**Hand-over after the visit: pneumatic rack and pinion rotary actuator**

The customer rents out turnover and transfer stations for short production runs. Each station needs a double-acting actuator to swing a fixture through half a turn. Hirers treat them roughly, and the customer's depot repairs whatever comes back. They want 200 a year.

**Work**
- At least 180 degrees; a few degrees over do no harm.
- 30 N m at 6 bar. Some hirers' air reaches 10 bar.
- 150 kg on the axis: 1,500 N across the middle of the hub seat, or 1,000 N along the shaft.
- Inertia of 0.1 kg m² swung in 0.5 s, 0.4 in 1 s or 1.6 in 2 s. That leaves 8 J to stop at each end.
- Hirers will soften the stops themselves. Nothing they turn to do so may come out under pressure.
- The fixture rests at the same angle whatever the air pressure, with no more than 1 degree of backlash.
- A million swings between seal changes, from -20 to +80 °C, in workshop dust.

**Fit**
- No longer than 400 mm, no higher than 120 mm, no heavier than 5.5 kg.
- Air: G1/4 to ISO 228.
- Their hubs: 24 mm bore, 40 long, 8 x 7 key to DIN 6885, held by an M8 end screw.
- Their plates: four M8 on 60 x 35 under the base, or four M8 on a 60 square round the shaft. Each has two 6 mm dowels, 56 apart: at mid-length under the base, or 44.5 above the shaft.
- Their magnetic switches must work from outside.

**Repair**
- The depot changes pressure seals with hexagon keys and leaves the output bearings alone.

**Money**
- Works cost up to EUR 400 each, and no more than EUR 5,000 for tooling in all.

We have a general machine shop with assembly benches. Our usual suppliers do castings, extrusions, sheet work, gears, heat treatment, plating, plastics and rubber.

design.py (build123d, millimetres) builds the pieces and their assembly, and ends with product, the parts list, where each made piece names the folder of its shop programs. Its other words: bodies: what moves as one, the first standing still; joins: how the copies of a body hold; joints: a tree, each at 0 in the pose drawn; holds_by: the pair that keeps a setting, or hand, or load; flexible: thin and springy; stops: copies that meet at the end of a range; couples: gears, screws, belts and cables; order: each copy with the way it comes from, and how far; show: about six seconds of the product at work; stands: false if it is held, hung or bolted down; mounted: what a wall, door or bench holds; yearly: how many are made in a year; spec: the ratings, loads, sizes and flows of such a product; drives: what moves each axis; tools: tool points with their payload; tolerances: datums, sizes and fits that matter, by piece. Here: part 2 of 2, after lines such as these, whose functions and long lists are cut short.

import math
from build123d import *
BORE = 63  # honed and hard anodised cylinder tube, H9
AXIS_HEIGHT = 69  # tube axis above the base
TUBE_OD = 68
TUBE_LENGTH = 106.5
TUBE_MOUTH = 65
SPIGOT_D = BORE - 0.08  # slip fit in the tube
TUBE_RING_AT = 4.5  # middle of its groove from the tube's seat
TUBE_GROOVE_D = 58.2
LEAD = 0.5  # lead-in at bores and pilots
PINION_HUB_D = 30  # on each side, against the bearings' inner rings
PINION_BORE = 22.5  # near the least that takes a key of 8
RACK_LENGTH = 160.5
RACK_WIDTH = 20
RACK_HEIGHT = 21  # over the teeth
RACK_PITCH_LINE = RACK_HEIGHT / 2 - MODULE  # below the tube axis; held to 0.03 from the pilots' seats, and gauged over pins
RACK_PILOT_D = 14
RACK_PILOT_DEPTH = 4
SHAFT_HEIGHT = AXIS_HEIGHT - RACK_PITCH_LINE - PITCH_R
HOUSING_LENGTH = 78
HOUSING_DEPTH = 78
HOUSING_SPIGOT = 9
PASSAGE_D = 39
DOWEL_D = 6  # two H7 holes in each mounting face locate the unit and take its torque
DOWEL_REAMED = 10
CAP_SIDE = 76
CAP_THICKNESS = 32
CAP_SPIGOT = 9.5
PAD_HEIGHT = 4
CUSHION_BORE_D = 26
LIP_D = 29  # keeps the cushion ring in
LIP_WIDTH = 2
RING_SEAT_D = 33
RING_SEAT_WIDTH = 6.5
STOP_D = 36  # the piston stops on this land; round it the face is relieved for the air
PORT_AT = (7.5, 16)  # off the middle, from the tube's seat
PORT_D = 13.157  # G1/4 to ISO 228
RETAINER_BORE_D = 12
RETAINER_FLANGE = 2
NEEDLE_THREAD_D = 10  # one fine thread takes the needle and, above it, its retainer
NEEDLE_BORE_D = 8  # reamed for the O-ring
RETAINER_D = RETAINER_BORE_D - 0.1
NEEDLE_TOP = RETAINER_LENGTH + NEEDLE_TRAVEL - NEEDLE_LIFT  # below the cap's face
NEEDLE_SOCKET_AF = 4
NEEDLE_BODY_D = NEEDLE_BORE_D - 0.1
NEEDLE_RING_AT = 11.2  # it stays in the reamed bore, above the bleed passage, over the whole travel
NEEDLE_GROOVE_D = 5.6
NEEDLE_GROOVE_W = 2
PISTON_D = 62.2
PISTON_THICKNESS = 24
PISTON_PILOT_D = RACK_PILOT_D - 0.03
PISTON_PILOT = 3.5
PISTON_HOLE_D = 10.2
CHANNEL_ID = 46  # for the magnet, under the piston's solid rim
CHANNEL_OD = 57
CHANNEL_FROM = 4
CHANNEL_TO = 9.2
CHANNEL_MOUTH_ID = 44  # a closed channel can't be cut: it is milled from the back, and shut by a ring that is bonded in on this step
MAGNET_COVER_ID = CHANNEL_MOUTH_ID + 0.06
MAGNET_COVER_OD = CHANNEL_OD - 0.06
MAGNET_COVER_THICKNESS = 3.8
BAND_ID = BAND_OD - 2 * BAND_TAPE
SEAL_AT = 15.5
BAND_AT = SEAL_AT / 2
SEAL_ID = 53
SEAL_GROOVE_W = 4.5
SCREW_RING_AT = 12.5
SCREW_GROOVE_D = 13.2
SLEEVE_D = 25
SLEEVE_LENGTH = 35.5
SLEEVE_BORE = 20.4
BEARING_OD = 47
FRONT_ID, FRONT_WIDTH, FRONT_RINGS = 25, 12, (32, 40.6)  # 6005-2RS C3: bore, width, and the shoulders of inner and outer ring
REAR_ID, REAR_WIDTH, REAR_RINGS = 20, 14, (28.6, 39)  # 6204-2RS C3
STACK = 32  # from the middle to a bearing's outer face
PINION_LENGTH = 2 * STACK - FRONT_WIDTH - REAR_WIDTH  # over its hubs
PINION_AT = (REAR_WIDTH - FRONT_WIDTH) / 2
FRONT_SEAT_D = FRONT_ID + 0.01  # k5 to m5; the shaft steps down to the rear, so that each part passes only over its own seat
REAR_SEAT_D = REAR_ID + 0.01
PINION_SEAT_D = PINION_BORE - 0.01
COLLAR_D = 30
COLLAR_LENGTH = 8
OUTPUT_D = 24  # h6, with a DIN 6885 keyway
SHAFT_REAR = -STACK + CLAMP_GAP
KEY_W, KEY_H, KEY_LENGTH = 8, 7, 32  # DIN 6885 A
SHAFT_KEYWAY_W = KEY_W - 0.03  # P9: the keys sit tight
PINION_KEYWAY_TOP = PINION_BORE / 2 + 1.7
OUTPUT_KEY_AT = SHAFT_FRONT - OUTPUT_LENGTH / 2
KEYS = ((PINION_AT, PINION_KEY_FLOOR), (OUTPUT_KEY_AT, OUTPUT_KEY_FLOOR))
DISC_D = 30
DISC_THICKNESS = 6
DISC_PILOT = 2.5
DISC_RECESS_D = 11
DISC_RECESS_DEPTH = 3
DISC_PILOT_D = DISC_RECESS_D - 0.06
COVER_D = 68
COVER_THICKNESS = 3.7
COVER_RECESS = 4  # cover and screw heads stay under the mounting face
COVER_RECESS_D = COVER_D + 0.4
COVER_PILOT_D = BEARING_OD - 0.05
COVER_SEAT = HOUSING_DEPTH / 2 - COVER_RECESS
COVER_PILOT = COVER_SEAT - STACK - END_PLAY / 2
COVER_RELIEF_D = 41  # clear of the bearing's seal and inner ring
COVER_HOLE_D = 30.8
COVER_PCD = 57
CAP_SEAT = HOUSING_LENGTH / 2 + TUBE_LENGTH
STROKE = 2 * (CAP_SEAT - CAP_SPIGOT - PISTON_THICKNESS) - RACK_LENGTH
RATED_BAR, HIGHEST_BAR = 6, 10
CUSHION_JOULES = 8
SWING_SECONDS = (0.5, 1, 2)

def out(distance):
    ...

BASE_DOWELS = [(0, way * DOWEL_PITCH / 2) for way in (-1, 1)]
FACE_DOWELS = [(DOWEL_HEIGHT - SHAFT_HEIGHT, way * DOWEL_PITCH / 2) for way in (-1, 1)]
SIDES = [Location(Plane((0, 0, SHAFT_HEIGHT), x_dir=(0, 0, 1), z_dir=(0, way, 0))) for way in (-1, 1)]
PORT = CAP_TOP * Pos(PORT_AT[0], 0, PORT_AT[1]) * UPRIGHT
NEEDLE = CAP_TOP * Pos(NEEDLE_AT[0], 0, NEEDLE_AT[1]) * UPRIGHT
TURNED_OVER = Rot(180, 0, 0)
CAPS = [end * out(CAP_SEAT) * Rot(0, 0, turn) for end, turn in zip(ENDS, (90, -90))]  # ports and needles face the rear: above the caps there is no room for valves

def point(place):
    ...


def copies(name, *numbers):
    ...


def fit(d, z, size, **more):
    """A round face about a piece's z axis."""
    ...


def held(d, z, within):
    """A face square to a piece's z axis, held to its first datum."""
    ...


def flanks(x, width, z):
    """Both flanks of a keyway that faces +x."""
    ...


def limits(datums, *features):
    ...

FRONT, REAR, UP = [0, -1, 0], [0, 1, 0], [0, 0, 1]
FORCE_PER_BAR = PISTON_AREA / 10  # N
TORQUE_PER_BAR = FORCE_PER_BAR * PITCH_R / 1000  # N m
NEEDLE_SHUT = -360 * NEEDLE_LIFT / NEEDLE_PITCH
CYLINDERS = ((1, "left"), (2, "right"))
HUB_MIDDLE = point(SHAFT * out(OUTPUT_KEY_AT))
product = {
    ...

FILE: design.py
    # Spigots, tube, band seats, pilots and the rack's pitch line set the mesh: 0.4 to 0.8 degrees of backlash, and no binding with all at their limits.
    # The lengths keep the swing over 180 degrees, the pistons off the housing, and the shaft's end play open.
    "tolerances": {
        "Housing": {"general": "ISO 2768-mK", "features": [
            {"at": [0, 0, SHAFT_HEIGHT - BEARING_OD / 2], "size": "H7", "ra": 0.8},
            *[{"at": [way * (HOUSING_LENGTH / 2 + 1), 0, AXIS_HEIGHT + SPIGOT_D / 2], "size": "h8", "position": 0.06} for way in (-1, 1)],
            *[{"at": [way * (HOUSING_LENGTH / 2 + TUBE_RING_AT), 0, AXIS_HEIGHT + TUBE_GROOVE_D / 2], "size": "h9", "ra": 1.6} for way in (-1, 1)],
            *[{"at": point(TURNED_OVER * Pos(x, y, -DOWEL_REAMED / 2)), "d": DOWEL_D, "size": "H7", "position": 0.05} for x, y in BASE_DOWELS],
            *[{"at": point(SIDES[0] * Pos(x, y, (HOUSING_DEPTH - DOWEL_REAMED) / 2)), "d": DOWEL_D, "size": "H7", "position": 0.05} for x, y in FACE_DOWELS],
            *[{"at": [way * HOUSING_LENGTH / 2, 0, SHAFT_HEIGHT / 2], "place": 0.03} for way in (-1, 1)],
            *[{"at": [way * (HOUSING_LENGTH / 2 + HOUSING_SPIGOT), 0, AXIS_HEIGHT + (PASSAGE_D + SPIGOT_D) / 4], "place": 0.05} for way in (-1, 1)],
            *[{"at": [0, way * (COVER_SEAT + COVER_RECESS / 2), SHAFT_HEIGHT - COVER_RECESS_D / 2], "size": "H11"} for way in (-1, 1)],
            *[{"at": [0, way * COVER_SEAT, SHAFT_HEIGHT - COVER_PCD / 2], "place": 0.04} for way in (-1, 1)]]},
        "Cylinder tube": limits([[(TUBE_MOUTH + TUBE_OD) / 4, 0, 0]], held((TUBE_MOUTH + TUBE_OD) / 2, TUBE_LENGTH, 0.05), fit(BORE, TUBE_LENGTH / 2, "H9", ra=0.4)),
        "End cap": limits([[0, (TUBE_OD + TUBE_MOUTH) / 4, 0], [-SPIGOT_D / 2, 0, -1]], held((STOP_D + LIP_D) / 2, -CAP_SPIGOT, 0.04),
                          fit(SPIGOT_D, -1, "h8"), fit(TUBE_GROOVE_D, -TUBE_RING_AT, "h9", ra=1.6), fit(RING_SEAT_D, LIP_WIDTH + RING_SEAT_WIDTH / 2 - CAP_SPIGOT, "H11"),
                          fit(CUSHION_BORE_D, PORT_AT[1] + PORT_D / 2 + 3, "H12", position=0.2),
                          {"at": point(NEEDLE * out(-NEEDLE_TOP - NEEDLE_RING_AT)), "d": NEEDLE_BORE_D, "size": "H8", "ra": 0.8},
                          {"at": point(NEEDLE * out(-RETAINER_FLANGE / 2)), "d": RETAINER_BORE_D, "size": "H10"}),
        "Cushion needle": limits([[NEEDLE_SOCKET_AF - LEAD, 0, 0]], fit(NEEDLE_BODY_D, -NEEDLE_RING_AT + 2 * NEEDLE_GROOVE_W, "h9"), fit(NEEDLE_GROOVE_D, -NEEDLE_RING_AT, "h9", ra=0.8)),
        "Needle retainer": limits([[(NEEDLE_THREAD_D + RETAINER_D) / 4, 0, -RETAINER_FLANGE]], fit(RETAINER_D, -RETAINER_FLANGE / 2, "h10")),
        "Piston": limits([[RACK_WIDTH / 2, 0, 0], [-PISTON_PILOT_D / 2, 0, -PISTON_PILOT / 2]], held(CHANNEL_ID, PISTON_THICKNESS, 0.04),
                         fit(PISTON_PILOT_D, -PISTON_PILOT / 2, "h7"), fit(BAND_ID, BAND_AT, "h8", position=0.03), fit(PISTON_D, SEAL_AT - LEAD, "h10"),
                         fit(SEAL_ID, SEAL_AT + SEAL_GROOVE_W / 2, "h9", ra=1.6), fit(SCREW_GROOVE_D, SCREW_RING_AT, "H10", ra=1.6), fit(PISTON_HOLE_D, SEAL_AT, "H12"),
                         fit(SLEEVE_D, PISTON_THICKNESS + SLEEVE_LENGTH / 2, "h9", position=0.1, ra=0.8), fit(SLEEVE_BORE, PISTON_THICKNESS + SLEEVE_LENGTH / 2, "H12"),
                         fit(CHANNEL_OD, CHANNEL_FROM / 2, "H9"), fit(CHANNEL_MOUTH_ID, CHANNEL_FROM / 2, "h9"),
                         held((CHANNEL_MOUTH_ID + CHANNEL_ID) / 2, CHANNEL_FROM, 0.05), held((CHANNEL_ID + CHANNEL_OD) / 2, CHANNEL_TO, 0.05)),
        "Magnet cover": limits([[(MAGNET_COVER_ID + MAGNET_COVER_OD) / 4, 0, MAGNET_COVER_THICKNESS]], fit(MAGNET_COVER_OD, MAGNET_COVER_THICKNESS / 2, "h9"), fit(MAGNET_COVER_ID, MAGNET_COVER_THICKNESS / 2, "H9")),
        "Rack": limits([[-RACK_LENGTH / 2, 0, RACK_PITCH_LINE], [0, 0, RACK_HEIGHT / 2]], {"at": [RACK_LENGTH / 2, 0, RACK_PITCH_LINE], "place": 0.05},
                       *[{"at": [way * (RACK_LENGTH - RACK_PILOT_DEPTH) / 2, 0, RACK_PILOT_D / 2], "size": [0, 0.03], "position": 0.04} for way in (-1, 1)],
                       {"at": [0, 0, -RACK_HEIGHT / 2], "place": 0.03}),
        "Pinion": limits([[-(PINION_BORE + PINION_HUB_D) / 4, 0, -PINION_LENGTH / 2], [-PINION_BORE / 2, 0, 0]],
                         held((PINION_BORE + PINION_HUB_D) / 2, PINION_LENGTH / 2, 0.02), fit(PINION_BORE, 0, "H6", ra=0.4), *flanks(PINION_KEYWAY_TOP - 1, KEY_W, 0)),
        "Output shaft": {"general": "ISO 2768-mK", "features": [
            fit(FRONT_SEAT_D, STACK - FRONT_WIDTH / 2, "js5", ra=0.4), fit(REAR_SEAT_D, REAR_WIDTH / 2 - STACK, "js5", ra=0.4), fit(PINION_SEAT_D, PINION_AT, "js5", ra=0.4),
            fit(OUTPUT_D, OUTPUT_KEY_AT, "h6", ra=0.8), fit(COLLAR_D, STACK + COLLAR_LENGTH / 2, "h11"), fit(DISC_RECESS_D, SHAFT_REAR + DISC_RECESS_DEPTH / 2, "H9"),
            *[flank for at, floor in KEYS for flank in flanks(floor + 1, SHAFT_KEYWAY_W, at)]]},
        "End disc": limits([[REAR_ID / 2, 0, 0]], fit(DISC_PILOT_D, -DISC_PILOT / 2, "h9"), fit(DISC_D, DISC_THICKNESS / 2, "h11")),
        "Bearing cover": limits([[COVER_PCD / 2, 0, 0], [-COVER_PILOT_D / 2, 0, -COVER_PILOT / 2]], held((COVER_RELIEF_D + COVER_PILOT_D) / 2, -COVER_PILOT, 0.03),
                                fit(COVER_PILOT_D, -COVER_PILOT / 2, "h8"), fit(COVER_D, COVER_THICKNESS / 2, "h11"), fit(COVER_HOLE_D, COVER_THICKNESS / 2, "H11")),
    },
    "stands": False,
    "mounted": ["Housing-1"],
    "spec": {
        "size": [2 * (CAP_SEAT + CAP_THICKNESS + PAD_HEIGHT), None, AXIS_HEIGHT + CAP_SIDE / 2],
        "grams": 4500,
        "celsius": [-20, 80],
        # Permitted inertia for a swing that speeds up evenly, and so ends at twice its mean speed
        "cushion": {"joules": CUSHION_JOULES, "seconds": list(SWING_SECONDS), "kg_m2": [round(CUSHION_JOULES * t**2 / (2 * math.pi**2), 1) for t in SWING_SECONDS]},
        "mates": [["End cap-1", "G1/4"], ["End cap-2", "G1/4"]],
        "work": [{"drive": "stroke", "by": "fluid", "out": "swing", "travel": 180, "newtons": 30000, "rated": round(RATED_BAR * FORCE_PER_BAR)}],
        "loads": [{"on": "Output shaft-1", "newtons": 1500, "way": [0, 0, -1], "at": HUB_MIDDLE}, {"on": "Output shaft-1", "newtons": 1000, "way": REAR, "at": HUB_MIDDLE},
                  {"joint": "swing", "newton_metres": round(HIGHEST_BAR * TORQUE_PER_BAR)}, *[{"in": name, "bar": HIGHEST_BAR} for name in copies("Cylinder tube", 1, 2)]],
        "flows": [{"of": "air", "bar": HIGHEST_BAR, "in": point(CAPS[n - 1] * PORT * out(-5)), "out": point(CAPS[n - 1] * Pos(0, -20, -CAP_SPIGOT - 5)),
                   "open": {"stroke": (STROKE, 0)[n - 1]}, "shut": {"stroke": (10, STROKE - 10)[n - 1], f"{side} cushion": NEEDLE_SHUT}, "bore": 6} for n, side in CYLINDERS],
    },
}
